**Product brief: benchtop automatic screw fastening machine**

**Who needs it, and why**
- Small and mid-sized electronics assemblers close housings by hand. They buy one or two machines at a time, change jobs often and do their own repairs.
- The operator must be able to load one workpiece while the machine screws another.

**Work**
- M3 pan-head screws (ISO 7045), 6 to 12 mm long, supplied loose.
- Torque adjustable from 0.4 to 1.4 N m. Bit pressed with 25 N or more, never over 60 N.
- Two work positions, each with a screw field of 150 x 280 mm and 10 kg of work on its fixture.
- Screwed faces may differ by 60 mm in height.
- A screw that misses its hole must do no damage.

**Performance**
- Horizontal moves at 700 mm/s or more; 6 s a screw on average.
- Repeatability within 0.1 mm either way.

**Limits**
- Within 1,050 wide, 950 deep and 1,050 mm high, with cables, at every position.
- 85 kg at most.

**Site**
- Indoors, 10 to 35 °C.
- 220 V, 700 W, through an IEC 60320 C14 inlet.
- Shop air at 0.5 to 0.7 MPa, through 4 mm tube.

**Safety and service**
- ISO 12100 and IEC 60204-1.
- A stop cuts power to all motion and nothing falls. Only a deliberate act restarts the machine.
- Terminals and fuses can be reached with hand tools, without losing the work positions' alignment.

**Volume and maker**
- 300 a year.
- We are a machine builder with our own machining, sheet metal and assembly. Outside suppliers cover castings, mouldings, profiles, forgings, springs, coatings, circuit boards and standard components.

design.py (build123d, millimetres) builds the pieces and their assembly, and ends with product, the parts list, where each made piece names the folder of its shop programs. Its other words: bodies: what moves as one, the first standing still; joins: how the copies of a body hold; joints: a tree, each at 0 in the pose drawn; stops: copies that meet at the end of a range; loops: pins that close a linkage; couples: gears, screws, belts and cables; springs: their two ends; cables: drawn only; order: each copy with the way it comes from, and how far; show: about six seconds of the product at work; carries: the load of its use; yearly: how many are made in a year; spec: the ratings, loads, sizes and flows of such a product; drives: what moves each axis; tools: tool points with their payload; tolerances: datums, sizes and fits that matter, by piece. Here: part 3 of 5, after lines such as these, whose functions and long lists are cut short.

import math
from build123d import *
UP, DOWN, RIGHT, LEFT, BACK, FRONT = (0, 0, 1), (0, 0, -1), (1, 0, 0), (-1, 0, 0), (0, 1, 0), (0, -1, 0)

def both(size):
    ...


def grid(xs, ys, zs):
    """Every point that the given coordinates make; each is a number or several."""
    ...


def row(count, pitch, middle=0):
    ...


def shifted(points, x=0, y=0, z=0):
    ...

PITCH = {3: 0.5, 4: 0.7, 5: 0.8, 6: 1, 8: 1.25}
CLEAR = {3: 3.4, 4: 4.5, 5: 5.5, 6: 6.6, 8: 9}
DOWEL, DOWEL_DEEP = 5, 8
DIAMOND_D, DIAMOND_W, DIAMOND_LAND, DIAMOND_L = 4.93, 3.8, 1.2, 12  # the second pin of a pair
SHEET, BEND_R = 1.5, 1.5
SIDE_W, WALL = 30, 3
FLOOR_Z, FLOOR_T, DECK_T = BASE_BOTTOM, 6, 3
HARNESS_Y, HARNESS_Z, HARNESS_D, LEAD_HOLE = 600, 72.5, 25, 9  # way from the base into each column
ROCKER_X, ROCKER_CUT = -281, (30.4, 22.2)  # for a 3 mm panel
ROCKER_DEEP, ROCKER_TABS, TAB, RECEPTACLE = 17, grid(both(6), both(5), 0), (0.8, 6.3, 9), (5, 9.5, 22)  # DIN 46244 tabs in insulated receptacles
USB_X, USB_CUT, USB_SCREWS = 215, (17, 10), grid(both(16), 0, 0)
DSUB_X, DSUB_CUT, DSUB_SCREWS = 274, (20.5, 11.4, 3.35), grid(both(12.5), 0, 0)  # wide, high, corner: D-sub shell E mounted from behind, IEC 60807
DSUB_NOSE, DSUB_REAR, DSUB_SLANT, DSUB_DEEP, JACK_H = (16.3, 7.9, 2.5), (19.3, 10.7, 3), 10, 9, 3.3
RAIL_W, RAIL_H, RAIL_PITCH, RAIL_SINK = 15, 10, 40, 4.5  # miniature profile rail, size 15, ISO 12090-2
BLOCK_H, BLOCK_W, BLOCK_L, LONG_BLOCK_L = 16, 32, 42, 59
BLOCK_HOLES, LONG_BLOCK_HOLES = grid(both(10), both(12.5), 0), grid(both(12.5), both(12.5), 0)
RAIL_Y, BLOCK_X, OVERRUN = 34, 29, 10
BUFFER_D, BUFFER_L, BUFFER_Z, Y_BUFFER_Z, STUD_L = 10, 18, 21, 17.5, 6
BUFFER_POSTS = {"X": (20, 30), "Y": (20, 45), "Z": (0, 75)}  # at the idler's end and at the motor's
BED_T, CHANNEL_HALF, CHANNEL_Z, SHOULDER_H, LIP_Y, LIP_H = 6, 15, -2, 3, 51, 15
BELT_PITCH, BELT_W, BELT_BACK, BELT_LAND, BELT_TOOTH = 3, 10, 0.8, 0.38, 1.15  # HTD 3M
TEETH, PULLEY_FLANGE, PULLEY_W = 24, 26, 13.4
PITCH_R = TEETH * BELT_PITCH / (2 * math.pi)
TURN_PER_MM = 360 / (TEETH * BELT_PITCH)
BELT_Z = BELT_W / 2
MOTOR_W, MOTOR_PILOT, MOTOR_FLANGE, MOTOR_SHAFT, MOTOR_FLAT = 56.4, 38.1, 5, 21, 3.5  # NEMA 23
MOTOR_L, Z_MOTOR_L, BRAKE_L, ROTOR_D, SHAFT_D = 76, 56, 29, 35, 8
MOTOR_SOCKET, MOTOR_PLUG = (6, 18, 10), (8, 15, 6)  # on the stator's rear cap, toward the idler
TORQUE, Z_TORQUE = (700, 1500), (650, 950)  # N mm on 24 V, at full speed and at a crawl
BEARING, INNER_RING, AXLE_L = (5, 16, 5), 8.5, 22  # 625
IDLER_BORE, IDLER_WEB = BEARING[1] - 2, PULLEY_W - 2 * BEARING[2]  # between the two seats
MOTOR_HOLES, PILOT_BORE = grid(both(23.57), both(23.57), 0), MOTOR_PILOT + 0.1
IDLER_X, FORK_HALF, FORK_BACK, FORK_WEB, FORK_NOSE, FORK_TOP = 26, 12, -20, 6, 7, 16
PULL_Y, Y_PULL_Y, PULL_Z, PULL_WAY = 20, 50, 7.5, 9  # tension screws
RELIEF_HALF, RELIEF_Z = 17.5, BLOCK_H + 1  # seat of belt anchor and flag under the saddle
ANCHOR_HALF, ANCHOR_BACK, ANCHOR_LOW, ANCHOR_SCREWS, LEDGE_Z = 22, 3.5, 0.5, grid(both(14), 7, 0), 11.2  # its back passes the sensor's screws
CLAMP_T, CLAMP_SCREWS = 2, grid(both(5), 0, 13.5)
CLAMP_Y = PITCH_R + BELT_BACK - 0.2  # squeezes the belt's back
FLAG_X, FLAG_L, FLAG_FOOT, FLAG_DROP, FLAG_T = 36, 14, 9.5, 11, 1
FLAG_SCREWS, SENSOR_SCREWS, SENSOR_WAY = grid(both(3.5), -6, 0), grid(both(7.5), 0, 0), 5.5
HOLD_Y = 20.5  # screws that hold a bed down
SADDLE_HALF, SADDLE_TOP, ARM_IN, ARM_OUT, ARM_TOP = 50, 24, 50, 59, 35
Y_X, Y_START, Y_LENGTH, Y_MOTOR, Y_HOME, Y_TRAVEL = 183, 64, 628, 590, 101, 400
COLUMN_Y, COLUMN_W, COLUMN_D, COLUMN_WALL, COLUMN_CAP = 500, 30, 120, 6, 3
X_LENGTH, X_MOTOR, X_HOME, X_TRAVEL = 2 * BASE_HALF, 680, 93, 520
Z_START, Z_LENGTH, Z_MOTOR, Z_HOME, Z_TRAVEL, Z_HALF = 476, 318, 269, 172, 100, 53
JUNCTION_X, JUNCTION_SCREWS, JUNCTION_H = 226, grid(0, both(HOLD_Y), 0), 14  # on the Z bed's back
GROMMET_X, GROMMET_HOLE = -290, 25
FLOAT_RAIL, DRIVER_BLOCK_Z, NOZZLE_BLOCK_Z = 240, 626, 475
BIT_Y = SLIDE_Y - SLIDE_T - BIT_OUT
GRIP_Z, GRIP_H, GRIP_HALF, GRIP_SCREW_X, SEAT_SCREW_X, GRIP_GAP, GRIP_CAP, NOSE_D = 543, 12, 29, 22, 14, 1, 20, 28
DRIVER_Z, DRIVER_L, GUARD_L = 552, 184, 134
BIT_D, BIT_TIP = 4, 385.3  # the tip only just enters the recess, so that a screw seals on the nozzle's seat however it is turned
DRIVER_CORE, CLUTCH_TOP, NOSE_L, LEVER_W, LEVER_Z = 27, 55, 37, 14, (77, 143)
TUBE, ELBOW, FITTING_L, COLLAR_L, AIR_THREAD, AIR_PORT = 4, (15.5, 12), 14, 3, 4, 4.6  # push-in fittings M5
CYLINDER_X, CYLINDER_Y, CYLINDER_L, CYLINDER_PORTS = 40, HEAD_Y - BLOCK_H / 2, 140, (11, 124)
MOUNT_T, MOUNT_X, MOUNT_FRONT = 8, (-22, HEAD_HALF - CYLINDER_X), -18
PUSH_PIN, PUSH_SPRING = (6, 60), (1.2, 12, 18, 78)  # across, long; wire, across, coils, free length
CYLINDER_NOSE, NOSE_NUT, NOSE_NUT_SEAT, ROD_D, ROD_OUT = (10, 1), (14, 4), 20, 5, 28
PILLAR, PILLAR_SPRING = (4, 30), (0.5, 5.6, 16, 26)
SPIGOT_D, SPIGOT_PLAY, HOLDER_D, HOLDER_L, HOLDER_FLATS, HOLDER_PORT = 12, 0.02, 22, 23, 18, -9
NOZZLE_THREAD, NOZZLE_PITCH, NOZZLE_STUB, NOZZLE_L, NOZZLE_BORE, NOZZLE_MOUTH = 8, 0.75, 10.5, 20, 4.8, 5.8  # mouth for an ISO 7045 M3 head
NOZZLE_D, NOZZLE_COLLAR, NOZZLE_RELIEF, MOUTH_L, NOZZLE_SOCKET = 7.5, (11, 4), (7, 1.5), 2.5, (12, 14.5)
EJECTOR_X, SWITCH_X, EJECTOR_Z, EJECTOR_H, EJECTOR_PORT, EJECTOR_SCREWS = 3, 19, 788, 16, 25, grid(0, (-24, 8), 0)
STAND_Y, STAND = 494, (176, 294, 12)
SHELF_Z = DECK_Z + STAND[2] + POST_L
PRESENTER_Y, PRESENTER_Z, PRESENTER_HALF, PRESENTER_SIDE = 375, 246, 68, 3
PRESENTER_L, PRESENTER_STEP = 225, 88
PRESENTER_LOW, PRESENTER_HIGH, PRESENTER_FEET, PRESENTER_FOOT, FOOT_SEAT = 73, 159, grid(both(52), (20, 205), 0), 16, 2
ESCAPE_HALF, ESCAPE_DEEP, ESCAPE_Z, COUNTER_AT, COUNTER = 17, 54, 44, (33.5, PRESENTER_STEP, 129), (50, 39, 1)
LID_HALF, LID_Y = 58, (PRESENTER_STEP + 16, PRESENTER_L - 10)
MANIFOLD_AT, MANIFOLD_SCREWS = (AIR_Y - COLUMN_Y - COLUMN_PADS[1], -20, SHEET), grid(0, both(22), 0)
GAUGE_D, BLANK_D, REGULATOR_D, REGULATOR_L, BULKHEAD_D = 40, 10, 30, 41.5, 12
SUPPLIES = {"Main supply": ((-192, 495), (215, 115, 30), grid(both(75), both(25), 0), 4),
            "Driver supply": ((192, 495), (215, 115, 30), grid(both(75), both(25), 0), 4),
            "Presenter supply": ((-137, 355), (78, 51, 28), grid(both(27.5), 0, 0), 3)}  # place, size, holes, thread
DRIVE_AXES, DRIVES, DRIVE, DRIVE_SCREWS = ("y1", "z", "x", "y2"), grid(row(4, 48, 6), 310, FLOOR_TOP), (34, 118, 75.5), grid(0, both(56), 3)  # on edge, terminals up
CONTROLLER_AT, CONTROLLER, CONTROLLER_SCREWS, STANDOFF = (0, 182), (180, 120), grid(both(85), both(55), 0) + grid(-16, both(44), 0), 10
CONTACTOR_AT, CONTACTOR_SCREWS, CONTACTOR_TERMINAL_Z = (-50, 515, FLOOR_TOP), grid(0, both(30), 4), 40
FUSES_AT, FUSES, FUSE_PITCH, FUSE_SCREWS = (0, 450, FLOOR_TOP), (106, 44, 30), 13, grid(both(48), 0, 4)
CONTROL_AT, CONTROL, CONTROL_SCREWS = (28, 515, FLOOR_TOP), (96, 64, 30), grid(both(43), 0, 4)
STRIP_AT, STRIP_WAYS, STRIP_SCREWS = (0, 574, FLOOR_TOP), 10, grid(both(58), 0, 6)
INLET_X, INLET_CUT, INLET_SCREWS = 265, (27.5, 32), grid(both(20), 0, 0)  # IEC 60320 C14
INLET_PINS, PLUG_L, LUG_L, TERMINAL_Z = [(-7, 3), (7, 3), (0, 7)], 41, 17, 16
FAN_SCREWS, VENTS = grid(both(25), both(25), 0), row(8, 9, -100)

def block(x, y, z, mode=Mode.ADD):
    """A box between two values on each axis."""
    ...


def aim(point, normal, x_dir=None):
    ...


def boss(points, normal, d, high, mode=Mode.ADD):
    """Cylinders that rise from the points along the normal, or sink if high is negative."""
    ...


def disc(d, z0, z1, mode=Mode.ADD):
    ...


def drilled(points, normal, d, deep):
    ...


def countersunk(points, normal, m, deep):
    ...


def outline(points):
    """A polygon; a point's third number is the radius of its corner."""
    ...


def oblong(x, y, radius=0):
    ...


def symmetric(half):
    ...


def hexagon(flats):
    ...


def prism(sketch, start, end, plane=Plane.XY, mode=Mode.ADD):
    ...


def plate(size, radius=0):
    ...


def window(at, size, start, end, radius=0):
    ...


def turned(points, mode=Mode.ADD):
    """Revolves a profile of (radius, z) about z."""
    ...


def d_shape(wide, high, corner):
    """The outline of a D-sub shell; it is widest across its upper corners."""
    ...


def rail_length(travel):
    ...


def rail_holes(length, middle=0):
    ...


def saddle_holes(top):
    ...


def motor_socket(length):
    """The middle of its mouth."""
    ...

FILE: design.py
# ================================================================ bought: screwdriver; z = 0 is the lower end of its case
def make_driver_case():
    with BuildPart() as part:
        with BuildSketch(Plane.XZ):
            with BuildLine():
                grip = Spline((17.5, 0), (16, 12), (16.2, 60), (17, 105), tangents=((-0.25, 1), (0, 1)))
                neck = Spline(grip @ 1, (21, 134), tangents=((0, 1), (0, 1)))
                head = Line(neck @ 1, (21, DRIVER_L - 5))
                crown = RadiusArc(head @ 1, (16, DRIVER_L), -5)
                Polyline(crown @ 1, (0, DRIVER_L), (0, 0), grip @ 0)
            make_face()
        revolve(axis=Axis.Z)
        prism(oblong(both(LEVER_W / 2 + 3), (-21, -12), 2.5), LEVER_Z[0] + 20, LEVER_Z[1])  # cheeks beside the lever
        prism(oblong((-16, -10), (DRIVER_L - 2, DRIVER_L + 7), 2.5), -1.5, 1.5, Plane.YZ)  # eye for a balancer
        drilled([(1.5, -13, DRIVER_L + 3.5)], RIGHT, 3, 3)
        drilled(grid(-21, -10, (129, 176)), LEFT, 4.5, 6)  # the shells' screws
        block((17, 22.5), (-9, 3), (DRIVER_L - 19, DRIVER_L - 7))  # reversing switch
        disc(DRIVER_CORE, 0, DRIVER_L - 14, Mode.SUBTRACT)
        block(both(LEVER_W / 2), (-25, -15.5), LEVER_Z, Mode.SUBTRACT)
        block(both(0.25), (-25, -15.5), (0, LEVER_Z[0]), Mode.SUBTRACT)  # seam of the two shells
        block(both(0.25), (-25, -20), (LEVER_Z[1], DRIVER_L), Mode.SUBTRACT)
    return part.part


def make_driver_lever():
    low, high = LEVER_Z
    with BuildPart() as part:
        prism(outline([(-15.5, low), (-15.5, high), (-23, high, 2), (-25, low + 39), (-24, low, 2)]), -LEVER_W / 2, LEVER_W / 2, Plane.YZ)
        boss([(0, -21, low + 39)], FRONT, 18, 5)
    return part.part


def make_driver_motor():
    with BuildPart() as part:
        disc(DRIVER_CORE, CLUTCH_TOP + 0.05, DRIVER_L - 14)
        drilled([(0, 0, CLUTCH_TOP)], DOWN, 8.06, 31)
    return part.part


def make_driver_nose():
    r = NOSE_D / 2
    with BuildPart() as part:
        turned([(5.03, -NOSE_L), (r - 1.5, -NOSE_L), (r, 2 - NOSE_L), (r, 0), (5.03, 0)])
    return part.part


def make_driver_spindle():
    """Clutch, chuck and a cross bit with a 4 mm shank."""
    tip, r = BIT_TIP - DRIVER_Z, BIT_D / 2 - 0.02
    with BuildPart() as part:
        turned([(0, tip), (0.5, tip), (r, tip + 3), (r, -NOSE_L - 1), (5, -NOSE_L - 1), (5, 0.05), (11, 0.05), (11, CLUTCH_TOP), (4, CLUTCH_TOP), (4, CLUTCH_TOP + 30), (0, CLUTCH_TOP + 30)])
        for x, y, _ in grid(both(1), both(1), 0):
            block((0.35 * x, BIT_D * x), (0.35 * y, BIT_D * y), (tip, tip + 4), Mode.SUBTRACT)
    return part.part


def make_cord_guard():
    with BuildPart() as part:
        turned([(0, 0), (9, 0), (9, 22), (8, 24), (7.5, GUARD_L - 30), (5, GUARD_L), (0, GUARD_L)])
    return part.part


# ================================================================ bought: pneumatics
def make_cylinder():
    """Bore 16; z = 0 is the shoulder above its nose."""
    with BuildPart() as part:
        disc(CYLINDER_NOSE[0], -MOUNT_T, 0)
        disc(17, 0, CYLINDER_L)
        for z in ((0, 20), (CYLINDER_L - 24, CYLINDER_L)):
            prism(oblong(both(9), both(9), 5), *z)
        disc(16, 20, CYLINDER_L - 24, Mode.SUBTRACT)
        disc(ROD_D + 0.06, -MOUNT_T, CYLINDER_PORTS[1] + 2, Mode.SUBTRACT)
        disc(8, CYLINDER_PORTS[0] - 2, 20, Mode.SUBTRACT)
        drilled(grid(0, -9, CYLINDER_PORTS), FRONT, 5, AIR_PORT)
        drilled(grid(0, -9, CYLINDER_PORTS), FRONT, 2, 9)
    return part.part


def make_piston_rod():
    top = CYLINDER_L - 24
    with BuildPart() as part:
        disc(ROD_D, -ROD_OUT, top)
        disc(15.94, top - 21, top)
    return part.part


def collar_sleeve(mode=Mode.ADD):
    """The sleeve's bead keeps a release collar in its fitting."""
    disc(5.5, -4, 0, mode)
    disc(7, -4, -2.5, mode)


def make_collar():
    with BuildPart() as part:
        disc(10, 0, COLLAR_L)
        collar_sleeve()
        disc(TUBE, -4, COLLAR_L, Mode.SUBTRACT)
    return part.part


def make_elbow(throttle=False):
    """The thread points down, the tube along x."""
    top = ELBOW[1] + 5.5
    with BuildPart() as part:
        disc(5, -AIR_THREAD, 0)
        prism(hexagon(8), 0, 4)
        turned([(0, 4), (4.8, 4), (4.8, top, 3), (0, top)])
        boss([(0, 0, ELBOW[1])], RIGHT, 9, ELBOW[0])
        if throttle:  # lock nut, needle and knob
            prism(hexagon(6), top - 1, top + 2)
            disc(3, top, top + 6)
            disc(5, top + 6, top + 9)
        drilled([(ELBOW[0], 0, ELBOW[1])], RIGHT, TUBE, ELBOW[0] + 2)
        disc(2.5, -AIR_THREAD, ELBOW[1], Mode.SUBTRACT)
        with Locations(aim((ELBOW[0], 0, ELBOW[1]), RIGHT)):
            collar_sleeve(Mode.SUBTRACT)
    return part.part


def make_fitting():
    with BuildPart() as part:
        disc(5, -AIR_THREAD, 0)
        prism(hexagon(10), 0, 4)
        disc(9.8, 4, FITTING_L)
        disc(TUBE, 2, FITTING_L, Mode.SUBTRACT)
        disc(2.5, -AIR_THREAD, 2, Mode.SUBTRACT)
        with Locations((0, 0, FITTING_L)):
            collar_sleeve(Mode.SUBTRACT)
    return part.part


def make_bulkhead():
    with BuildPart() as part:
        prism(hexagon(14), 0, 4)
        disc(BULKHEAD_D, -18, 0)
        disc(10, 4, 6)
        disc(TUBE, -18, 6, Mode.SUBTRACT)
        with Locations((0, 0, 6)):
            collar_sleeve(Mode.SUBTRACT)
    return part.part


def vacuum_unit(wide, top):
    prism(oblong(both(wide / 2), (-33, top), 1.5), 0, EJECTOR_H)
    drilled(EJECTOR_SCREWS, DOWN, 3.2, EJECTOR_H)
    boss([(0, EJECTOR_PORT, EJECTOR_H)], UP, 10, 8)
    drilled([(0, EJECTOR_PORT, EJECTOR_H + 8)], UP, TUBE, 14)
    with Locations((0, EJECTOR_PORT, EJECTOR_H + 8)):
        collar_sleeve(Mode.SUBTRACT)


def make_ejector():
    with BuildPart() as part:
        vacuum_unit(16, 33)
        drilled([(0, 33, EJECTOR_H / 2)], BACK, 5, AIR_PORT)
        boss([(-8, 20, EJECTOR_H / 2)], LEFT, 9, 19)  # silencer
    return part.part


def make_vacuum_sensor():
    with BuildPart() as part:
        vacuum_unit(14, 31)
    return part.part


def make_stop_bolt():
    """Its soft cap, on z = 0, catches the driver plate at the end of the feed."""
    with BuildPart() as part:
        turned([(0, 0), (3.3, 0, 1), (3.3, -7), (1.5, -7), (1.5, -15), (4, -15), (4, -52), (0, -52)])
    return part.part


def make_gauge():
    with BuildPart() as part:
        turned([(0, 2), (20, 2), (20, 2.6), (19, 2.6), (19, 5), (20, 5), (20, 6.5), (19, 6.5), (19, 7.5), (23, 7.5),
                (24, 5), (24, 0), (GAUGE_D / 2, 0), (GAUGE_D / 2, -22), (5, -22), (5, -36), (TUBE / 2, -36), (TUBE / 2, -24), (0, -24)])
    return part.part


def make_gauge_hand():
    with BuildPart() as part:
        disc(5, 0, 2.4)
        block(both(1), both(1), (-0.6, 0))
        prism(symmetric([(1.1, -7), (0.3, 17)]), 0.6, 1.2)
    return part.part


def make_gauge_dial():
    with BuildPart() as part:
        disc(40, 0, 0.6)
        window((0, 0), (2, 2), 0, 0.6)
        with Locations((0, 0, 0.6)), PolarLocations(16.5, 21, -45, 270, endpoint=True):
            Box(4, 0.6, 0.5, mode=Mode.SUBTRACT)
    return part.part


def make_gauge_glass():
    with BuildPart() as part:
        disc(40, 0, 1.5)
    return part.part


def regulator_stem(mode=Mode.ADD):
    block(both(4), both(4), (9, 20), mode)
    disc(14, 18, 20, mode)

def make_regulator():
    with BuildPart() as part:
        prism(oblong(both(20), both(20), 6), -REGULATOR_L, -SHEET)
        disc(REGULATOR_D, -SHEET, 9)
        regulator_stem()
        drilled(grid(-8, both(10), -REGULATOR_L), DOWN, TUBE, 12)
        drilled([(0, 20, -28)], BACK, TUBE, 12)
    return part.part


def fluted(across, low, high):
    turned([(0, low), (across / 2, low), (across / 2, high, 1.5), (0, high)])
    with PolarLocations(across / 2 + 1.2, 12):
        disc(4, low, high, Mode.SUBTRACT)


def make_regulator_nut():
    with BuildPart() as part:
        fluted(39, 0, 7)
        disc(REGULATOR_D, 0, 7, Mode.SUBTRACT)
    return part.part


def make_regulator_knob():
    with BuildPart() as part:
        fluted(28, 9, 31)
        regulator_stem(Mode.SUBTRACT)
    return part.part


def make_blanking_plug():
    r = BLANK_D / 2
    with BuildPart() as part:
        turned([(0, 2), (r + 1.5, 2, 1.2), (r + 1.5, 0), (r, 0), (r, -SHEET), (r + 0.5, -SHEET), (r - 0.5, -5), (r - 1.5, -5), (r - 1.5, 0), (0, 0)])
    return part.part


def make_air_filter():
    with BuildPart() as part:
        disc(BULKHEAD_D, -18, 0)
        prism(oblong(both(20), both(16), 4), 0, 40)
        boss([(0, -16, 21)], FRONT, 34, 55)
        boss([(0, -71, 21)], FRONT, 10, 12)
        disc(14, 40, 54)
        disc(TUBE, -18, 54, Mode.SUBTRACT)
        disc(8, 40, 54, Mode.SUBTRACT)
    return part.part


def make_valve_block():
    with BuildPart() as part:
        block(both(18), both(28), (0, 16))
        for y in both(8.5):
            block(both(16), (y - 8, y + 8), (16, 40))
            block(both(11), (y - 7.5, y + 7.5), (40, 62))
        drilled(MANIFOLD_SCREWS, DOWN, CLEAR[4], 16)
    return part.part


# ================================================================ bought: presenter; its front lies on y = 0
def presenter_profile(inset=0):
    near, far, step = inset, PRESENTER_L - inset, PRESENTER_STEP + inset
    return outline([(near, inset), (far, inset), (far, PRESENTER_HIGH - inset, 4), (step, PRESENTER_HIGH - inset, 6 - inset), (step, PRESENTER_LOW - inset),
                    (near, PRESENTER_LOW - inset, 3 - inset)])


def screw_heads(points, normal, d):
    boss(points, normal, d, d / 4)
    drilled([Vector(p) + Vector(normal) * d / 4 for p in points], normal, 0.4 * d, d / 5)


def make_presenter_housing():
    with BuildPart() as part:
        prism(presenter_profile(), -PRESENTER_HALF, PRESENTER_HALF, Plane.YZ)
        prism(presenter_profile(SHEET), -PRESENTER_HALF, PRESENTER_HALF, Plane.YZ, Mode.SUBTRACT)
        block(both(ESCAPE_HALF), (0, ESCAPE_DEEP), (ESCAPE_Z, PRESENTER_LOW), Mode.SUBTRACT)
        block(both(12), (PRESENTER_STEP, PRESENTER_STEP + SHEET), (PRESENTER_LOW, 94), Mode.SUBTRACT)  # the rail's gate
        block((26, 36), (PRESENTER_STEP, PRESENTER_STEP + SHEET), (92, 104), Mode.SUBTRACT)  # brush adjustment
        block(both(PRESENTER_HALF), (0, 0.5), (33, 33.6), Mode.SUBTRACT)  # seams
        block(both(PRESENTER_HALF), (PRESENTER_STEP, PRESENTER_STEP + 0.5), (151, 151.6), Mode.SUBTRACT)
        block(both(46), (0, 4), (0, 5), Mode.SUBTRACT)
        screw_heads(grid(row(3, 31, -2), 0, 20), FRONT, 8)
        screw_heads(grid(both(41), BIT_Y - PRESENTER_Y + 4, PRESENTER_LOW), UP, 4)
        prism(oblong(both(LID_HALF), LID_Y, 4), PRESENTER_HIGH, PRESENTER_HIGH + 1)  # the hopper's lid and its grip
        prism(oblong(both(10), (LID_Y[0], LID_Y[0] + 6), 2), PRESENTER_HIGH, PRESENTER_HIGH + 3)
        block((24, 38), (PRESENTER_STEP + SHEET, PRESENTER_STEP + 3), (90, 106))
        screw_heads([(31, PRESENTER_STEP + SHEET, 98)], FRONT, 7)
    return part.part


def make_presenter_guide():
    """The plate that holds the screws down on the rail, on its bracket beside the gate."""
    with BuildPart() as part:
        block((12, 26), (ESCAPE_DEEP + 8, PRESENTER_STEP), (PRESENTER_LOW, PRESENTER_LOW + SHEET))
        block((12, 22), (PRESENTER_STEP - SHEET, PRESENTER_STEP), (PRESENTER_LOW, PRESENTER_LOW + 24))
        block((12, 12 + SHEET), (ESCAPE_DEEP + 8, PRESENTER_STEP), (PRESENTER_LOW, PRESENTER_LOW + 12))
        block((-2, 12), (ESCAPE_DEEP + 8, PRESENTER_STEP), (PRESENTER_LOW + 11, PRESENTER_LOW + 12))
        screw_heads(grid(20, (ESCAPE_DEEP + 13, PRESENTER_STEP - 9), PRESENTER_LOW + SHEET), UP, 5.5)
        screw_heads([(17, PRESENTER_STEP - SHEET, PRESENTER_LOW + 19)], FRONT, 5.5)
    return part.part


def make_presenter_side():
    with BuildPart() as part:
        prism(presenter_profile(), -PRESENTER_SIDE / 2, PRESENTER_SIDE / 2, Plane.YZ)
    return part.part


def make_presenter_chassis():
    with BuildPart() as part:
        block(both(PRESENTER_HALF - 4), (5, PRESENTER_L - 5), (-3, 0))
        boss(PRESENTER_FEET, DOWN, PRESENTER_FOOT, PRESENTER_Z - SHELF_Z - STAND[2] + FOOT_SEAT)
    return part.part


def make_escapement():
    """Its notched disc turns one screw at a time to the pick point."""
    pick = BIT_Y - PRESENTER_Y
    with BuildPart() as part:
        block(both(ESCAPE_HALF), (0, ESCAPE_DEEP), (ESCAPE_Z, PRESENTER_LOW))
        block(both(5), (0, 8), (PRESENTER_LOW - 16, PRESENTER_LOW), Mode.SUBTRACT)
        screw_heads(grid(both(10), 0, ESCAPE_Z + 6), FRONT, 5.5)
        screw_heads(grid(both(12), 0, ESCAPE_Z + 20), FRONT, 3.5)
        with Locations((0, pick + 17, PRESENTER_LOW)):
            disc(40, 0, 3)
            disc(28, SHEET - PRESENTER_LOW, 0)
            with PolarLocations(19, 4):
                block(both(3.6), both(1.6), (0, 3), Mode.SUBTRACT)
    return part.part


def make_presenter_works():
    """Vibrating rail, scooping drum and their motors."""
    with BuildPart() as part:
        block(both(5), (ESCAPE_DEEP + 1, PRESENTER_L - 25), (PRESENTER_LOW, PRESENTER_LOW + 8))
        block(both(1.6), (ESCAPE_DEEP, PRESENTER_L), (PRESENTER_LOW + 2, PRESENTER_LOW + 8), Mode.SUBTRACT)
        block(both(20), (PRESENTER_STEP + 8, PRESENTER_STEP + 40), (SHEET, PRESENTER_LOW))
        boss([(0, PRESENTER_L - SHEET, 85)], FRONT, 120, 60)
        drilled([(0, PRESENTER_L - SHEET - 60, 85)], FRONT, 116, 50)
        block(both(25), (PRESENTER_STEP + 40, PRESENTER_L - SHEET), (SHEET, 26.5))
    return part.part


def make_pad(size, radius=1):
    """A key, a display or a sensor."""
    with BuildPart() as part:
        plate(size, radius)
    return part.part


def make_round_key(d):
    with BuildPart() as part:
        turned([(0, 0), (d / 2, 0), (d / 2, 1.2, 0.8), (0, 1.2)])
    return part.part


# ================================================================ bought: electrics
def make_supply(name):
    _, size, holes, m = SUPPLIES[name]
    long, wide, high = size
    with BuildPart() as part:
        plate(size)
        block((long / 2 - 14, long / 2), both(wide / 2 - 2), (TERMINAL_Z, high), Mode.SUBTRACT)
        for y in row(int(wide // 12), 10):
            block((10 - long / 2, long / 2 - 24), (y - 1.5, y + 1.5), (high - 1, high), Mode.SUBTRACT)
        drilled(holes, DOWN, m, 5)
    return part.part


def make_stepper_drive():
    wide, long, high = DRIVE
    with BuildPart() as part:
        plate((wide, long, 3))
        block(both(wide / 2), both(long / 2 - 9), (0, high - 12))
        block(both(6), both(long / 2 - 14), (0, high))  # plug-in terminals
        drilled(DRIVE_SCREWS, UP, CLEAR[4], 3)
        for _, y, _ in DRIVE_SCREWS:
            block(both(CLEAR[4] / 2), (y, 2 * y), (0, 3), Mode.SUBTRACT)
    return part.part


def make_contactor():
    with BuildPart() as part:
        plate((45, 70, 4), 2)
        block(both(22.5), both(25), (0, CONTACTOR_TERMINAL_Z))
        block(both(22.5), both(13), (0, 57))
        drilled(CONTACTOR_SCREWS, UP, CLEAR[4], 4)
    return part.part


def terminal_base(size, screws):
    """A foot with two screw holes, and a step for the terminals along both long sides."""
    plate((*size[:2], 4), 2)
    block(both(size[0] / 2 - 11), both(size[1] / 2), (0, TERMINAL_Z))
    drilled(screws, UP, CLEAR[4], 4)


def make_fuse_block():
    with BuildPart() as part:
        terminal_base(FUSES, FUSE_SCREWS)
        for x in row(6, FUSE_PITCH):
            block((x - 4.5, x + 4.5), both(FUSES[1] / 2 - 10), (0, FUSES[2]))
    return part.part


def make_driver_control():
    with BuildPart() as part:
        terminal_base(CONTROL, CONTROL_SCREWS)
        block(both(CONTROL[0] / 2 - 11), both(CONTROL[1] / 2 - 12), (0, CONTROL[2]))
    return part.part


def make_terminal_strip():
    with BuildPart() as part:
        plate((10 * STRIP_WAYS + 26, 22, 6), 2)
        block(both(5 * STRIP_WAYS + 1), both(11), (0, TERMINAL_Z))
        for x in row(STRIP_WAYS + 1, 10):
            block((x - 0.8, x + 0.8), both(11), (0, TERMINAL_Z + 4))
        drilled(STRIP_SCREWS, UP, CLEAR[4], 6)
    return part.part


def make_junction_block():
    with BuildPart() as part:
        plate((14, 2 * HOLD_Y + 9, 3), 2)
        block(both(7), both(HOLD_Y - 4), (0, JUNCTION_H))
        drilled(JUNCTION_SCREWS, DOWN, CLEAR[3], 3)
    return part.part


def make_home_sensor():
    with BuildPart() as part:
        plate((21, 11, 2), 1)
        for side in (1, -1):
            block(both(3), (side * 2, side * 5.5), (0, 13))
        drilled(SENSOR_SCREWS, DOWN, 3.2, 2)
    return part.part


def make_push_button():
    with BuildPart() as part:
        turned([(0, 2), (8.3, 2, 0.5), (8.3, 0.8), (8.7, 0.8), (8.7, 2.2), (11, 2.2), (12.5, 0.8), (12.5, 0), (11, 0), (11, -20), (9, -20), (9, -30), (0, -30)])
        for x in both(4):
            block((x - 0.3, x + 0.3), both(1.4), (-36, -30))
    return part.part


def make_stop_switch():
    with BuildPart() as part:
        turned([(0, 11), (13, 11), (14.75, 9), (14.75, 0), (11, 0), (11, -20), (10.5, -20), (10.5, -40), (0, -40)])
        for x, y, _ in grid(both(5), both(4), 0):
            block((x - 0.3, x + 0.3), (y - 1.4, y + 1.4), (-47, -40))
    return part.part


def make_stop_head():
    with BuildPart() as part:
        turned([(0, 11), (8, 11), (8, 19), (16, 21, 1), (16, 30, 3.5), (8, 32, 20), (0, 32)])
    return part.part


def make_rocker_frame():
    wide, high = ROCKER_CUT
    with BuildPart() as part:
        plate((32, 25, 2), 1)
        block(both(wide / 2 - 0.1), both(high / 2 - 0.1), (-ROCKER_DEEP, 0))
        for half, along, plane in ((wide / 2, high / 2 - 2, Plane.XZ), (high / 2, wide / 2 - 2, Plane.YZ)):  # snap wings
            prism(symmetric([(half - 0.1, -12), (half + 0.8, -WALL - 2), (half + 0.8, -WALL)]), -along, along, plane)
        with Locations(*ROCKER_TABS):
            block(both(TAB[0] / 2), both(TAB[1] / 2), (-ROCKER_DEEP - TAB[2], -ROCKER_DEEP))
    return part.part


def make_rocker():
    with BuildPart() as part:
        prism(outline([(-12.5, 2), (12.5, 2), (12, 7), (0, 4, 15), (-12.5, 3)]), -9, 9, Plane.XZ)
    return part.part


def make_usb_socket():
    """USB type A; z = 0 is the panel's outer face."""
    with BuildPart() as part:
        prism(oblong(both(20), both(6), 4), -WALL - 8, -WALL)
        block(both(USB_CUT[0] / 2 - 0.5), both(USB_CUT[1] / 2 - 0.5), (-26, 0))
        window((0, 0), (12.5, 5.1), -9, 0)
        block(both(5.5), (0.3, 2.1), (-9, -0.5))
        drilled(shifted(USB_SCREWS, z=-WALL), UP, 3, 8)
    return part.part


def make_pendant_socket():
    """z = 0 is the face of its flange, which lies behind the panel."""
    with BuildPart() as part:
        prism(oblong(both(15.4), both(6.25), 1.5), -1, 0)
        prism(d_shape(*DSUB_NOSE), 0, 6)
        prism(d_shape(*DSUB_REAR), -5, 0)
        poles = grid(row(5, 2.77), 1.42, 0) + grid(row(4, 2.77), -1.42, 0)
        boss(poles, DOWN, 1.6, DSUB_DEEP)  # solder cups
        drilled(shifted(poles, z=6), UP, 1.1, 5)
        boss(DSUB_SCREWS, DOWN, 5, 5)  # riveted nuts
        drilled(DSUB_SCREWS, UP, 3, 5)
    return part.part


def make_jack_screw():
    with BuildPart() as part:
        prism(hexagon(4.75), 0, JACK_H)
        disc(3, -8, 0)
        disc(2.8, 0.3, JACK_H, Mode.SUBTRACT)
    return part.part


def make_inlet():
    with BuildPart() as part:
        plate((50, 36, 3), 6)
        block(both(INLET_CUT[0] / 2 - 0.4), both(INLET_CUT[1] / 2 - 0.4), (-24, 0))
        prism(symmetric([(12, -3), (12, 8), (7, 13)]), -14, 3, mode=Mode.SUBTRACT)
        window((0, -10), (22, 7), 2, 3, 1)  # fuse drawer
        for x, y in INLET_PINS:
            block((x - 1, x + 1), (y - 2, y + 2), (-32, 0))
        countersunk(shifted(INLET_SCREWS, z=3), UP, 3, 3)
    return part.part


def make_round_socket():
    with BuildPart() as part:
        turned([(0, -14), (6, -14), (6, -9), (8, -9), (8, -4), (9.5, -4), (9.5, -SHEET), (8, -SHEET), (8, 10), (0, 10)])
    return part.part


def make_round_plug():
    with BuildPart() as part:
        turned([(0, 10), (8, 10), (8, 4), (9.5, 4), (9.5, 13), (7.5, 14), (7.5, 26), (5.5, 31), (5.5, PLUG_L), (0, PLUG_L)])
        block(both(3), both(8), (PLUG_L - 7, PLUG_L - 1))  # cord clamp
    return part.part


def make_buzzer():
    with BuildPart() as part:
        turned([(0, 10), (14.5, 10, 2), (14.5, 0), (11, 0), (11, -36), (0, -36)])
        drilled(grid(both(3), both(3), 10), UP, 2, 2)
    return part.part


def make_fan():
    with BuildPart() as part:
        plate((60, 60, 15), 4)
        disc(57, 0, 15, Mode.SUBTRACT)
        disc(26, 0, 14)
        with PolarLocations(0, 2, 45, 180):
            block(both(29), both(1.5), (0, 2))
        with Locations((0, 0, 8.5)), PolarLocations(19.5, 7):
            Box(15, 12, 0.8, rotation=(40, 0, 0))
        drilled(FAN_SCREWS, DOWN, 4.3, 15)
    return part.part


# ================================================================ list of pieces
pieces = {}
PROFILE, PLATE, THIN = "aluminium 6063-T6", "aluminium 6061-T6", "aluminium 5052-H32"
PALE, WHITE, BLACK, BRIGHT = "#d4d8d2 paint", "#e9e9e2 paint", "#141414 paint", "aluminium"
SATIN, BLACKED = "#d4d8d2 anodised aluminium", "#1a1a1c anodised aluminium"
DARK, BLUE, ORANGE, RED = "black plastic", "#2a55b0 plastic", "#f2901e plastic", "#c8201e plastic"


def made(material, finish, *names, **more):
    for name in names:
        pieces[name] = {"folder": name.lower().replace(" ", "_"), "material": material, "finish": finish, **more}


def bought(sold_as, *parts, **more):
    """Each part of the unit: name, material, finish, grams, and its threads."""
    for name, material, finish, grams, *threads in parts:
        pieces[name] = {"bought": sold_as, "material": material, "finish": finish, "grams": grams, **more}
        if threads:
            pieces[name]["threads"] = sum(threads, [])


def threads(points, normal, d, long, pitch=None, male=False):
    return [{"male": male, "d": d, "pitch": pitch or PITCH[d], "from": list(p), "to": [a - long * n for a, n in zip(p, normal)]} for p in points]


def stud(d, long, pitch=None, top=0):
    return threads([(0, 0, top)], UP, d, long, pitch, True)


def bore(d, long, pitch=None, low=0):
    return threads([(0, 0, low)], DOWN, d, long, pitch)


def block_threads(holes):
    return threads(shifted(holes, z=BLOCK_H), UP, 3, 4)


made(PROFILE, WHITE, "Left side", "Right side", "Console")
made(PROFILE, SATIN, "Left column", "Right column", "Beam", "X cover", "X saddle", "Y bed", "Y cover", "Y saddle", "Z bed", "Z cover", "Z saddle")
made(THIN, WHITE, "Console cap", "Rear panel")
made(THIN, PALE, "Beam rear cover", "Motor box", "Air box", "Air box lid")
made(THIN, SATIN, "Column cap", "Chain bracket")
made(THIN, BRIGHT, "Floor", "Deck", "Deck hatch", "Fixture top")
made(PLATE, BRIGHT, "Cross bar", "Y end plate", "Idler fork", "Y idler fork", "Belt anchor", "Fixture base", "Coupling")
made(PLATE, SATIN, "Z end plate", "Head plate", "Cylinder bracket", "Push lug", "Driver plate", "Driver seat", "Driver cap", "Stop block", "Nozzle slide", "Nozzle block", "Ejector plate")
made(PLATE, BLACKED, "Table", "Corner pad", "Corner stop", "Fixture clamp", "Riser", "Shelf", "Edge stop", "Rod stop")
made(PLATE, BRIGHT, "Nozzle holder", threads=bore(NOZZLE_THREAD, NOZZLE_SOCKET[0], NOZZLE_PITCH, -HOLDER_L))
made("stainless steel 303", "stainless steel", "Nozzle", threads=stud(NOZZLE_THREAD, NOZZLE_STUB - NOZZLE_RELIEF[1], NOZZLE_PITCH, NOZZLE_STUB))
made("stainless steel 303", "stainless steel", "Post")
made("stainless steel 304", "stainless steel", "Belt clamp", "Home flag")
made("free-cutting steel 11SMnPb30", "blackened steel", "Locating pin")
made("spring steel", "steel", "Push spring", "Nozzle spring")
made("acetal (POM)", DARK, "Fixture block")
made("phenolic laminate", "#c8741e plastic", "Stand base")
made("PC", "#b4b8b8 plastic", "Keypad face")
made("FR4", "green", "Controller board", "Keypad board")
made(THIN, SATIN, "Column cover")
made("free-cutting steel 11SMnPb30", "blackened steel", "Idler spacer")

for axis, travel in (("X", X_TRAVEL), ("Y", Y_TRAVEL), ("Z", Z_TRAVEL)):
    bought(f"miniature profile rail guide size 15, {rail_length(travel)} long, with two blocks",
           (f"{axis} rail", "steel", "steel", round(1.06 * rail_length(travel))), (f"{axis} block", "steel", "steel", 59, block_threads(BLOCK_HOLES)))
bought(f"miniature profile rail guide size 15, {FLOAT_RAIL} long, with a long and a standard block",
       ("Head rail", "steel", "steel", 250), ("Driver block", "steel", "steel", 92, block_threads(LONG_BLOCK_HOLES)),
       ("Nozzle guide block", "steel", "steel", 59, block_threads(BLOCK_HOLES)))
bought("stepper motor NEMA 23, 76 long, 1.9 N m, 2.8 A, with socket and plug",
       ("Motor stator", "steel", BLACK, 750), ("Motor rotor", "steel", "steel", 300), ("Motor plug", "PA6", "white plastic", 1))
bought("stepper motor NEMA 23, 56 long, 1.2 N m, 2.8 A, with socket, plug and spring-applied brake 24 V 5 W 2 N m",
       ("Z motor stator", "steel", BLACK, 500), ("Z motor rotor", "steel", "steel", 200), ("Z brake", "steel", "blackened steel", 400), ("Z motor plug", "PA6", "white plastic", 1))
bought("timing pulley HTD 3M, 24 teeth, bore 8", ("Pulley", "aluminium", BRIGHT, 12, threads([(PITCH_R - BELT_LAND, 0, 0)], RIGHT, 4, 7)))
bought("toothed idler HTD 3M, 24 teeth, with two 16 mm seats", ("Idler", "aluminium", BRIGHT, 7))
for axis, motor in (("X", X_MOTOR), ("Y", Y_MOTOR), ("Z", Z_MOTOR)):
    length = round(2 * (motor - IDLER_X)) + TEETH * BELT_PITCH
    bought(f"timing belt HTD 3M with steel cords, {BELT_W} wide, open, {length} long", (f"{axis} belt", "rubber", "black rubber", round(0.025 * length)), flexible=True)
bought("slot photo sensor 24 V, NPN, 15 mA", ("Home sensor", "PC", DARK, 3))
bought(f"polyurethane buffer {BUFFER_D} x {BUFFER_L}, 90 Shore A, with stud M4", ("Buffer", "TPU", "black rubber", 2.5, stud(4, STUD_L)))
for length in sorted({length for pair in BUFFER_POSTS.values() for length in pair if length}):
    bought(f"hexagon standoff M4 x {length}, male and female", (f"Buffer post {length}", "steel", "zinc steel", round(length / 3), stud(4, STUD_L), bore(4, 8, low=length - 8)))
bought("cable chain 17 x 26, pitch 22, 37 links, with end brackets", ("Chain link", "PA6", DARK, 5), ("Chain fixed end", "PA6", DARK, 5), ("Chain moving end", "PA6", DARK, 5))
bought("electric screwdriver: DC gear motor 30 V 48 W, 1000 rpm, 0.3 to 1.6 N m, remote start, with shut-off clutch, clutch switch and 4 mm bit",
       ("Driver case", "ABS", ORANGE, 90), ("Driver lever", "ABS", DARK, 9), ("Driver nose", "aluminium", BLACK, 50), ("Driver motor", "steel", "steel", 260),
       ("Driver spindle", "steel", "steel", 130), ("Cord guard", "PVC", DARK, 25))
bought("air cylinder, bore 16, stroke 75, double acting",
       ("Cylinder", "stainless steel", "stainless steel", 70, stud(CYLINDER_NOSE[0], MOUNT_T, CYLINDER_NOSE[1]), threads(grid(0, -9, CYLINDER_PORTS), FRONT, 5, AIR_PORT)),
       ("Cylinder nut", "steel", "zinc steel", 3, bore(CYLINDER_NOSE[0], NOSE_NUT[1], CYLINDER_NOSE[1])),
       ("Piston rod", "stainless steel", "chrome", 28, stud(ROD_D, 15, top=15 - ROD_OUT)))
bought("push-in elbow M5, tube 4", ("Elbow", "PBT-GF30", DARK, 4, stud(5, AIR_THREAD)), ("Elbow collar", "acetal (POM)", BLUE, 0.2))
bought("push-in elbow M5, tube 4, with meter-out throttle", ("Throttle", "PBT-GF30", DARK, 7, stud(5, AIR_THREAD)), ("Throttle collar", "acetal (POM)", BLUE, 0.2))
bought("push-in fitting M5, tube 4, straight", ("Fitting", "brass", "nickel", 5, stud(5, AIR_THREAD)), ("Fitting collar", "acetal (POM)", BLUE, 0.2))
bought("push-in bulkhead union M12x1, tube 4", ("Bulkhead", "brass", "nickel", 15, stud(BULKHEAD_D, 18, 1)), ("Bulkhead nut", "brass", "nickel", 2, bore(BULKHEAD_D, 4, 1)),
       ("Bulkhead collar", "acetal (POM)", BLUE, 0.2))
bought("vacuum ejector, nozzle 0.7, with silencer", ("Ejector", "PBT-GF30", DARK, 30, threads([(0, 33, EJECTOR_H / 2)], BACK, 5, AIR_PORT)), ("Ejector collar", "acetal (POM)", BLUE, 0.2))
bought("vacuum sensor 24 V, NPN, 20 mA", ("Vacuum sensor", "PBT-GF30", "light grey plastic", 25), ("Vacuum sensor collar", "acetal (POM)", BLUE, 0.2))
bought("stopper bolt M8 with urethane cap", ("Stop bolt", "steel", "blackened steel", 15, stud(8, 37, top=-15)))
for name, (d, length), grams in (("Push pin", PUSH_PIN, 11), ("Pillar", PILLAR, 4)):
    bought(f"shoulder screw {d} x {length}, M{d - 1}", (name, "steel", "steel", grams, stud(d - 1, 1.5 * d, top=-length)))
bought("sintered bronze bush 4 x 8 x 6", ("Bit bush", "bronze", "bronze", 2))
bought("panel pressure gauge 40, 1 MPa, back entry", ("Gauge", "steel", "chrome", 60, stud(GAUGE_D, 12, 1)), ("Gauge ring", "steel", "zinc steel", 10, bore(GAUGE_D, 4, 1)),
       ("Gauge dial", "aluminium", "#c4cacc paint", 2), ("Gauge hand", "aluminium", BLACK, 0.2), ("Gauge glass", "acrylic", "clear", 2))
bought("pressure regulator 0.05 to 0.85 MPa, locked at 0.45, tube 4", ("Regulator", "aluminium", BRIGHT, 150, stud(REGULATOR_D, 9, 1.5, 9)),
       ("Regulator nut", "acetal (POM)", DARK, 5, bore(REGULATOR_D, 7, 1.5)), ("Regulator knob", "acetal (POM)", DARK, 12))
bought("air filter with water bowl, bulkhead M12x1, tube 4", ("Air filter", "aluminium", BRIGHT, 170, stud(BULKHEAD_D, 18, 1)), ("Air filter nut", "brass", "nickel", 2, bore(BULKHEAD_D, 4, 1)))
bought("manifold with a 5/2 and a 3/2 solenoid valve, spring return, 24 V 2.5 W each", ("Valve block", "aluminium", BRIGHT, 220))
bought("snap-in hole plug 10", ("Blanking plug", "PA6", DARK, 1), flexible=True)
bought("rotary screw presenter for M3 with counter, 15 V 12 W",
       ("Presenter housing", "steel", "stainless steel", 900), ("Presenter side", "ABS", DARK, 90), ("Presenter chassis", "steel", BLACK, 500),
       ("Escapement", "steel", "#55524a paint", 350), ("Presenter works", "steel", "steel", 900), ("Presenter eye", "PC", BLUE, 3), ("Counter", "PC", BLUE, 3),
       ("Counter display", "glass", "#34383a plastic", 2), ("Counter key", "PC", "light grey plastic", 0.2), ("Counter lamp", "PC", "#e4dca8 plastic", 0.1),
       ("Presenter guide", "stainless steel", "stainless steel", 14))
for name, rating, grams in (("Main supply", "24 V 350 W", 760), ("Driver supply", "30 V 300 W", 740), ("Presenter supply", "15 V 25 W", 150)):
    bought(f"enclosed power supply 220 V to {rating}", (name, "aluminium", BRIGHT, grams, threads(SUPPLIES[name][2], DOWN, SUPPLIES[name][3], 5)))
bought("stepper drive 20 to 50 V, 4.2 A peak", ("Stepper drive", "aluminium", BLACK, 230))
bought("contactor, 4 poles 20 A DC, NC mirror contact on top, coil 24 V 3 W with varistor", ("Contactor", "PA6", "light grey plastic", 200))
bought("fuse block with 0 V bar and six fuses 5 x 20: five T4A, one T2A", ("Fuse block", "PA6", DARK, 90))
bought("screwdriver control unit 30 V 10 A, with opto-coupled start input and torque-reached output for 24 V", ("Driver control", "ABS", DARK, 130))
bought("plug-in terminal block, 8 ways, keyed, 8 A", ("Junction block", "PA6", "green plastic", 12))
bought(f"barrier terminal strip, {STRIP_WAYS} ways, 25 A 600 V, with bridges and cover", ("Terminal strip", "PA6", DARK, 66))
bought("stainless push button 22, momentary, 24 V 2 A", ("Push button", "stainless steel", "stainless steel", 28, stud(22, 20, 1)), ("Push button nut", "brass", "nickel", 4, bore(22, 3, 1)))
bought("emergency stop 22, two NC contacts, 250 V 5 A", ("Stop switch", "PA6", "#e8c020 plastic", 25, stud(22, 20, 1)), ("Stop head", "PA6", RED, 12), ("Stop nut", "PA6", DARK, 1, bore(22, 3, 1)))
bought("lit rocker switch, two poles, 250 V 16 A", ("Rocker frame", "PA6", DARK, 14), ("Rocker", "PC", "#8c1410 plastic", 2))
bought("fully insulated push-on receptacle 6.3, 1.5 mm2", ("Receptacle", "PA6", BLUE, 1))
bought("USB A panel socket", ("USB socket", "PVC", "nickel", 10, threads(shifted(USB_SCREWS, z=-WALL), UP, 3, 8)))
bought("D-sub socket, 9 poles, with riveted nuts M3", ("Pendant socket", "PBT-GF30", "#33507c plastic", 7, threads(DSUB_SCREWS, UP, 3, 5)))
bought("D-sub jack screw M3", ("Jack screw", "brass", "nickel", 1, stud(3, 8)))
bought("IEC C14 mains inlet 250 V with fuse T6.3A", ("Mains inlet", "PA6", DARK, 22))
for name, poles in (("Solenoid", 2), ("Sensor", 3), ("Presenter", 4), ("Driver", 6)):
    bought(f"circular connector GX16, {poles} poles, 5 A", (f"{name} socket", "zinc", "nickel", 9, stud(16, 10 + SHEET, 1, 10)),
           (f"{name} socket nut", "brass", "nickel", 2, bore(16, 2.5, 1)), (f"{name} plug", "zinc", "nickel", 18, bore(16, 6, 1, 4)))
bought("panel buzzer 22, 24 V 0.5 W", ("Buzzer", "ABS", DARK, 18, stud(22, 20, 1)), ("Buzzer nut", "PA6", DARK, 1, bore(22, 3, 1)))
bought("fan 60 x 15, 24 V 1.5 W", ("Fan", "PBT-GF30", DARK, 40))
bought("tact switch with cap, 12 V 50 mA", ("Jog key", "ABS", "#8cc4ec plastic", 1), ("Mode key", "ABS", "#f0a050 plastic", 1))
bought("LED display, four digits, 0.36 inch, common cathode", ("Digits", "PC", "#4a4c48 plastic", 4))
bought(f"rubber foot 40 x {FLOOR_Z}, M8", ("Foot", "rubber NBR", "black rubber", 30, stud(8, 23)))
for name, d, wall, grams in (("Grommet", GROMMET_HOLE, SHEET, 1.7), ("Column grommet", HARNESS_D, COLUMN_WALL, 2.5)):
    bought(f"rubber grommet, hole {d}, wall {wall}", (name, "rubber EPDM", "black rubber", grams))
bought("rubber cable bush 25 x 37", ("Cable bush", "rubber EPDM", "black rubber", 4.5))
bought("rubber cable bush 9 x 6", ("Lead bush", "rubber EPDM", "black rubber", 0.5))
bought("earth ring terminal M4, 2.5 mm2", ("Earth lug", "copper", "nickel", 2))
bought("serrated lock washer DIN 6798 M4", ("Lock washer", "steel", "zinc steel", 0.2))
bought("cable clip 20", ("Cable clip", "PA6", "white plastic", 2))
bought("hexagon standoff M3 x 10, male and female", ("Standoff", "brass", "brass", 2, stud(3, STUD_L), bore(3, 6, low=STANDOFF - 6)))
bought("nylon spacer 3.2 x 6 x 5", ("Spacer", "PA6", "white plastic", 0.1))
bought(f"diamond locating pin, hardened, shank {DOWEL} p6, head {DIAMOND_D}, {DIAMOND_L} long", ("Diamond pin", "steel", "steel", 1.5))
bought("shim ring DIN 988, 5 x 8 x 0.5", ("Shim", "steel", "steel", 0.1))
for m in (5, 8):
    bought(f"T-slot nut with spring ball for slot 8, M{m}", (f"Slot nut M{m}", "steel", "zinc steel", 14, bore(m, 6.5, low=-6.5)))
for name, standard in {"Bearing inner ring": "BEARING 625", "Bearing outer ring": "BEARING 625", "Idler axle": f"ISO2338 {DOWEL}x{AXLE_L}", "Dowel": f"ISO2338 {DOWEL}x12",
                       "Long dowel": f"ISO2338 {DOWEL}x16", "Set screw": "ISO4026 M4x6", "Bit seal": "ORING 4x1.5", "Clinch nut M3": "CLINCH M3", "Clinch nut M4": "CLINCH M4", "Lock nut M3": "ISO10511 M3",
                       "Lock nut M4": "ISO10511 M4", "Nut M4": "ISO4032 M4", "Nut M8": "ISO4032 M8", "Thin nut M5": "ISO4035 M5", "Thin nut M8": "ISO4035 M8"}.items():
    pieces[name] = {"bought": standard}
SCREW_STANDARDS = {"Cap": "ISO4762", "Button": "ISO7380", "Countersunk": "ISO10642"}


# ================================================================ putting it together
places, bodies, joins, joints, couples, drives, springs, order = {}, {"frame": []}, [], [], [], [], [], []
earth_lugs, motor_plugs = {}, {}
HERE, FLIP = Location(), Rot(180, 0, 0)


def numbers(vector):
    return [round(v, 3) + 0 for v in vector]


class Fitter:
    """Notes where each copy lies, which body it moves with, and the way it goes in; all in its own frame."""

    def __init__(self, steps, frame=HERE, body="frame"):
        self.steps, self.frame, self.body = steps, frame, body

    def at(self, place=HERE, body=None):
        return Fitter(self.steps, self.frame * place, body or self.body)

    def aside(self, place=HERE, body=None):
        """For a group that is built on the bench."""
        return Fitter([], self.frame * place, body or self.body)

    def point(self, x=0, y=0, z=0):
        return numbers((self.frame * Pos(x, y, z)).position)

    def way(self, direction):
        return numbers((self.frame * Pos(direction)).position - self.frame.position)

    def copy(self, name, place=HERE):
        places.setdefault(name, []).append(self.frame * (place if isinstance(place, Location) else Pos(place)))
        bodies.setdefault(self.body, []).append(f"{name}-{len(places[name])}")
        return bodies[self.body][-1]

    def step(self, copies, way, travel=60):
        """The way is a direction, or a list of straight moves."""
        entry = {"path": [self.way(move) for move in way]} if isinstance(way, list) else {"from": self.way(way), "travel": travel}
        self.steps.append({"put": copies, **(entry if self.steps else {})})

    def put(self, name, way=UP, spots=(HERE,), travel=60, join=None):
        copies = [self.copy(name, spot) for spot in spots]
        self.step(copies, way, travel)
        joins.extend([copy, *join] for copy in copies if join)
        return copies[0]

    def mount(self, group, name, way=UP, travel=100):
        self.steps.append({"group": name, "steps": group.steps})
        self.step(["@" + name], way, travel)

    def facing(self, name, points, normal, travel=20, join=None):
        return self.put(name, normal, [aim(p, normal) for p in points], travel, join)

    def screws(self, kind, m, length, points, normal=UP, sunk=0):
        name = f"{kind} screw M{m}x{length}"
        pieces[name] = {"bought": f"{SCREW_STANDARDS[kind]} M{m}x{length}", "finish": "stainless steel"}
        return self.facing(name, points, normal, length + sunk + 2)

    def pin_pair(self, points, normal, seat):
        """A dowel and a diamond pin, which is free along the line between the two."""
        first, second = points
        self.facing("Dowel", [first], normal, join=(seat, "press"))
        self.put("Diamond pin", normal, [aim(second, normal, Vector(second) - Vector(first))], 20, (seat, "press"))

    def through_panel(self, parts, nut, wall, travel=50):
        self.step([self.copy(*part) for part in parts], UP, travel)
        self.facing(nut, [(0, 0, -wall)], DOWN, travel)

    def joint(self, name, kind, at, axis, **more):
        joints.append({"name": name, "type": kind, "on": self.body, "moves": name, "at": self.point(*at), "axis": self.way(axis), **more})
        return self.at(body=name)

class LinearAxis:
    """Rails, motor, belt and saddle, as all four axes have them."""

    def __init__(self, name, length, motor, home, stroke, pull=PULL_Y):
        self.name, self.kind, self.length, self.motor, self.home, self.stroke, self.pull = name, name[0].upper(), length, motor, home, stroke, pull
        self.motor_name, self.motor_length = ("Z motor", Z_MOTOR_L) if self.kind == "Z" else ("Motor", MOTOR_L)
        self.middle, self.travel, self.flag = home + stroke / 2, abs(stroke), -math.copysign(FLAG_X, stroke)

    def meshed(self, x):
        """A wheel at x, turned until its grooves meet the belt's teeth."""
        return Pos(x, 0, BELT_Z) * Rot(0, 0, TURN_PER_MM * (x - self.home - BELT_PITCH / 2) % (360 / TEETH))

    def equip(self, bed):
        bed.put(f"{self.kind} rail", UP, grid(self.middle, both(RAIL_Y), 0))
        bed.screws("Cap", 3, 10, grid(rail_holes(rail_length(self.travel), self.middle), both(RAIL_Y), RAIL_H - RAIL_SINK))
        sensor = bed.at(Pos(self.home + self.flag, 0, CHANNEL_Z))
        sensor.put("Home sensor")
        sensor.screws("Button", 3, 6, shifted(SENSOR_SCREWS, z=2))

        braked = self.kind == "Z"
        motor, face, title = bed.aside(), Pos(self.motor, 0, -BED_T), self.motor_name
        shaft = motor.joint(f"{self.name} motor", "hinge", (self.motor, 0, -BED_T), UP).at(self.meshed(self.motor))
        unit = [motor.copy(f"{title} stator", face), shaft.copy(f"{title} rotor", (0, 0, -BED_T - BELT_Z))]
        motor.step(unit + ([motor.copy("Z brake", face * Pos(0, 0, -Z_MOTOR_L - BRAKE_L))] if braked else []), UP)
        self.pulley = shaft.put("Pulley")
        shaft.facing("Set screw", [(MOTOR_FLAT + 6, 0, 0)], RIGHT)
        bed.mount(motor, f"{self.name} motor", DOWN)
        bed.at(face).screws("Cap", 4, 10, shifted(MOTOR_HOLES, z=-MOTOR_FLANGE), DOWN)
        (running, starting), speed = (Z_TORQUE, 400) if braked else (TORQUE, 800)
        drives.append({"joint": self.name, "by": unit, "rated": int(running / PITCH_R), "peak": int(starting / PITCH_R), "speed": speed, "brake": braked})

    def fit_idler(self, bed, wall):
        holder = bed.aside(Pos(IDLER_X, 0, 0))
        carrier = holder.put("Y idler fork" if self.kind == "Y" else "Idler fork")
        hub = bed.aside(self.meshed(IDLER_X))
        rim = hub.joint(f"{self.name} idler", "hinge", (0, 0, 0), UP)
        self.idler, inner_rings = rim.put("Idler"), []
        for side in (1, -1):
            if side < 0:
                hub.put("Idler spacer", DOWN)
            seat = aim((0, 0, side * IDLER_WEB / 2), (0, 0, side))
            inner, outer = hub.copy("Bearing inner ring", seat), rim.copy("Bearing outer ring", seat)
            hub.step([inner, outer], (0, 0, side))
            hub.facing("Shim", [(0, 0, side * PULLEY_W / 2)], (0, 0, side))
            joins.append([outer, self.idler, "press"])
            inner_rings.append(inner)
        holder.mount(hub, f"{self.name} idler", RIGHT)
        # The lower prong lies on the anvil, and backs both inner rings through shim and spacer: the balls take none of the press's force
        # m6 in H7 is only a tap fit in the fork; the bearings' tight inner rings keep the axle in
        axle = holder.put("Idler axle", UP, [(0, 0, BELT_Z - AXLE_L / 2)], join=(carrier, "press"))
        joins.extend([ring, axle, "press"] for ring in inner_rings)
        bed.mount(holder, f"{self.name} tensioner")
        bed.put("Nut M4", UP, [aim(p, RIGHT) for p in grid(0, both(self.pull), PULL_Z)])
        bed.screws("Cap", 4, 25 if self.kind == "Y" else 20, grid(-wall, both(self.pull), PULL_Z), LEFT)

    def fit_blocks(self, bed):
        slide = bed.joint(self.name, "slide", (self.home, RAIL_Y, RAIL_H / 2), RIGHT, range=sorted((0, self.stroke))).at(Pos(self.home, 0, 0))
        run_off = self.middle + rail_length(self.travel) / 2 + BLOCK_L / 2 + 1 - self.home
        for x in both(BLOCK_X):
            slide.put(f"{self.kind} block", [(run_off - x, 0, 0), (0, 0, 60)], grid(x, both(RAIL_Y), 0))

    def fit_buffers(self, bed):
        z = Y_BUFFER_Z if self.kind == "Y" else BUFFER_Z
        for end, post in zip(end_frames(self.length), BUFFER_POSTS[self.kind]):
            if post:
                bed.at(end).facing(f"Buffer post {post}", grid(0, both(RAIL_Y), z), RIGHT, STUD_L + 2)
            bed.at(end).facing("Buffer", grid(post, both(RAIL_Y), z), RIGHT, STUD_L + 2)

    def plug_in(self, bed):
        mouth = bed.at(Pos(self.motor, 0, -BED_T) * Pos(motor_socket(self.motor_length)))
        under_deck = [(-MOTOR_PLUG[0], 0, 0), (0, MOTOR_W, 0), (160, 0, 0)]  # from the open rear
        mouth.put(f"{self.motor_name} plug", under_deck if self.kind == "Y" else LEFT, travel=MOTOR_PLUG[0])
        motor_plugs[self.name] = mouth.at(Pos(-MOTOR_PLUG[0], 0, 0))

    def complete(self, bed, wall, top=SADDLE_TOP):
        self.fit_idler(bed, wall)
        self.fit_buffers(bed)
        self.plug_in(bed)
        slide = bed.at(Pos(self.home, 0, 0), self.name)
        belt = bed.copy(f"{self.kind} belt")
        bed.steps.append({"put": [belt], "in_place": "threaded"})
        grip = slide.aside()
        anchor = grip.put("Belt anchor")
        grip.put("Belt clamp", BACK, [aim((0, CLAMP_Y + CLAMP_T, 0), FRONT)])
        grip.screws("Button", 3, 10, shifted(CLAMP_SCREWS, y=CLAMP_Y + CLAMP_T), BACK)
        slide.mount(grip, f"{self.name} belt grip")
        saddle = slide.aside()
        saddle.put(f"{self.kind} saddle")
        saddle.put("Home flag", DOWN, [Pos(self.flag, 0, RELIEF_Z) * FLIP])
        saddle.screws("Button", 3, 6, shifted(FLAG_SCREWS, self.flag, 0, RELIEF_Z - FLAG_T), DOWN)
        slide.mount(saddle, f"{self.name} saddle")
        slide.screws("Cap", 3, top - BLOCK_H, saddle_holes(top - 3))
        slide.screws("Countersunk", 3, 12, shifted(ANCHOR_SCREWS, z=top))
        couples.append({"follows": f"{self.name} motor", "drive": self.name, "ratio": -TURN_PER_MM, "between": [self.pulley, anchor], "belt": belt})
        couples.append({"follows": f"{self.name} idler", "drive": f"{self.name} motor", "between": [self.idler, self.pulley], "belt": belt})
        return slide


def end_frames(length):
    return HERE, Pos(length, 0, 0) * Rot(0, 0, 180)


def fit_earth_lug(seat, name):
    seat.put("Earth lug", travel=20)
    earth_lugs[name] = seat.at(Pos(0, LUG_L, 2.8))


def fit_earth_screw(face, name):
    """The serrated washer bites into a spot that is masked against the coat."""
    face.put("Lock washer", travel=20)
    fit_earth_lug(face.at(Pos(0, 0, 0.5)), name)
    face.screws("Button", 4, 6, [(0, 0, 1.3)])


def fit_earth_stud(face, wall, *names):
    """For a thin wall, on a spot that is masked against the coat; each lug has a nut of its own."""
    face.screws("Button", 4, 8 + 4 * len(names), [(0, 0, -wall)], DOWN)
    face.put("Lock washer", travel=20)
    face.put("Nut M4", UP, [(0, 0, 0.5)], 20)
    for k, name in enumerate(names):
        fit_earth_lug(face.at(Location((0, 0, 3.7 + 4 * k), (0, 0, -90 * k))), name)
        face.put("Nut M4", UP, [(0, 0, 4.5 + 4 * k)], 20)
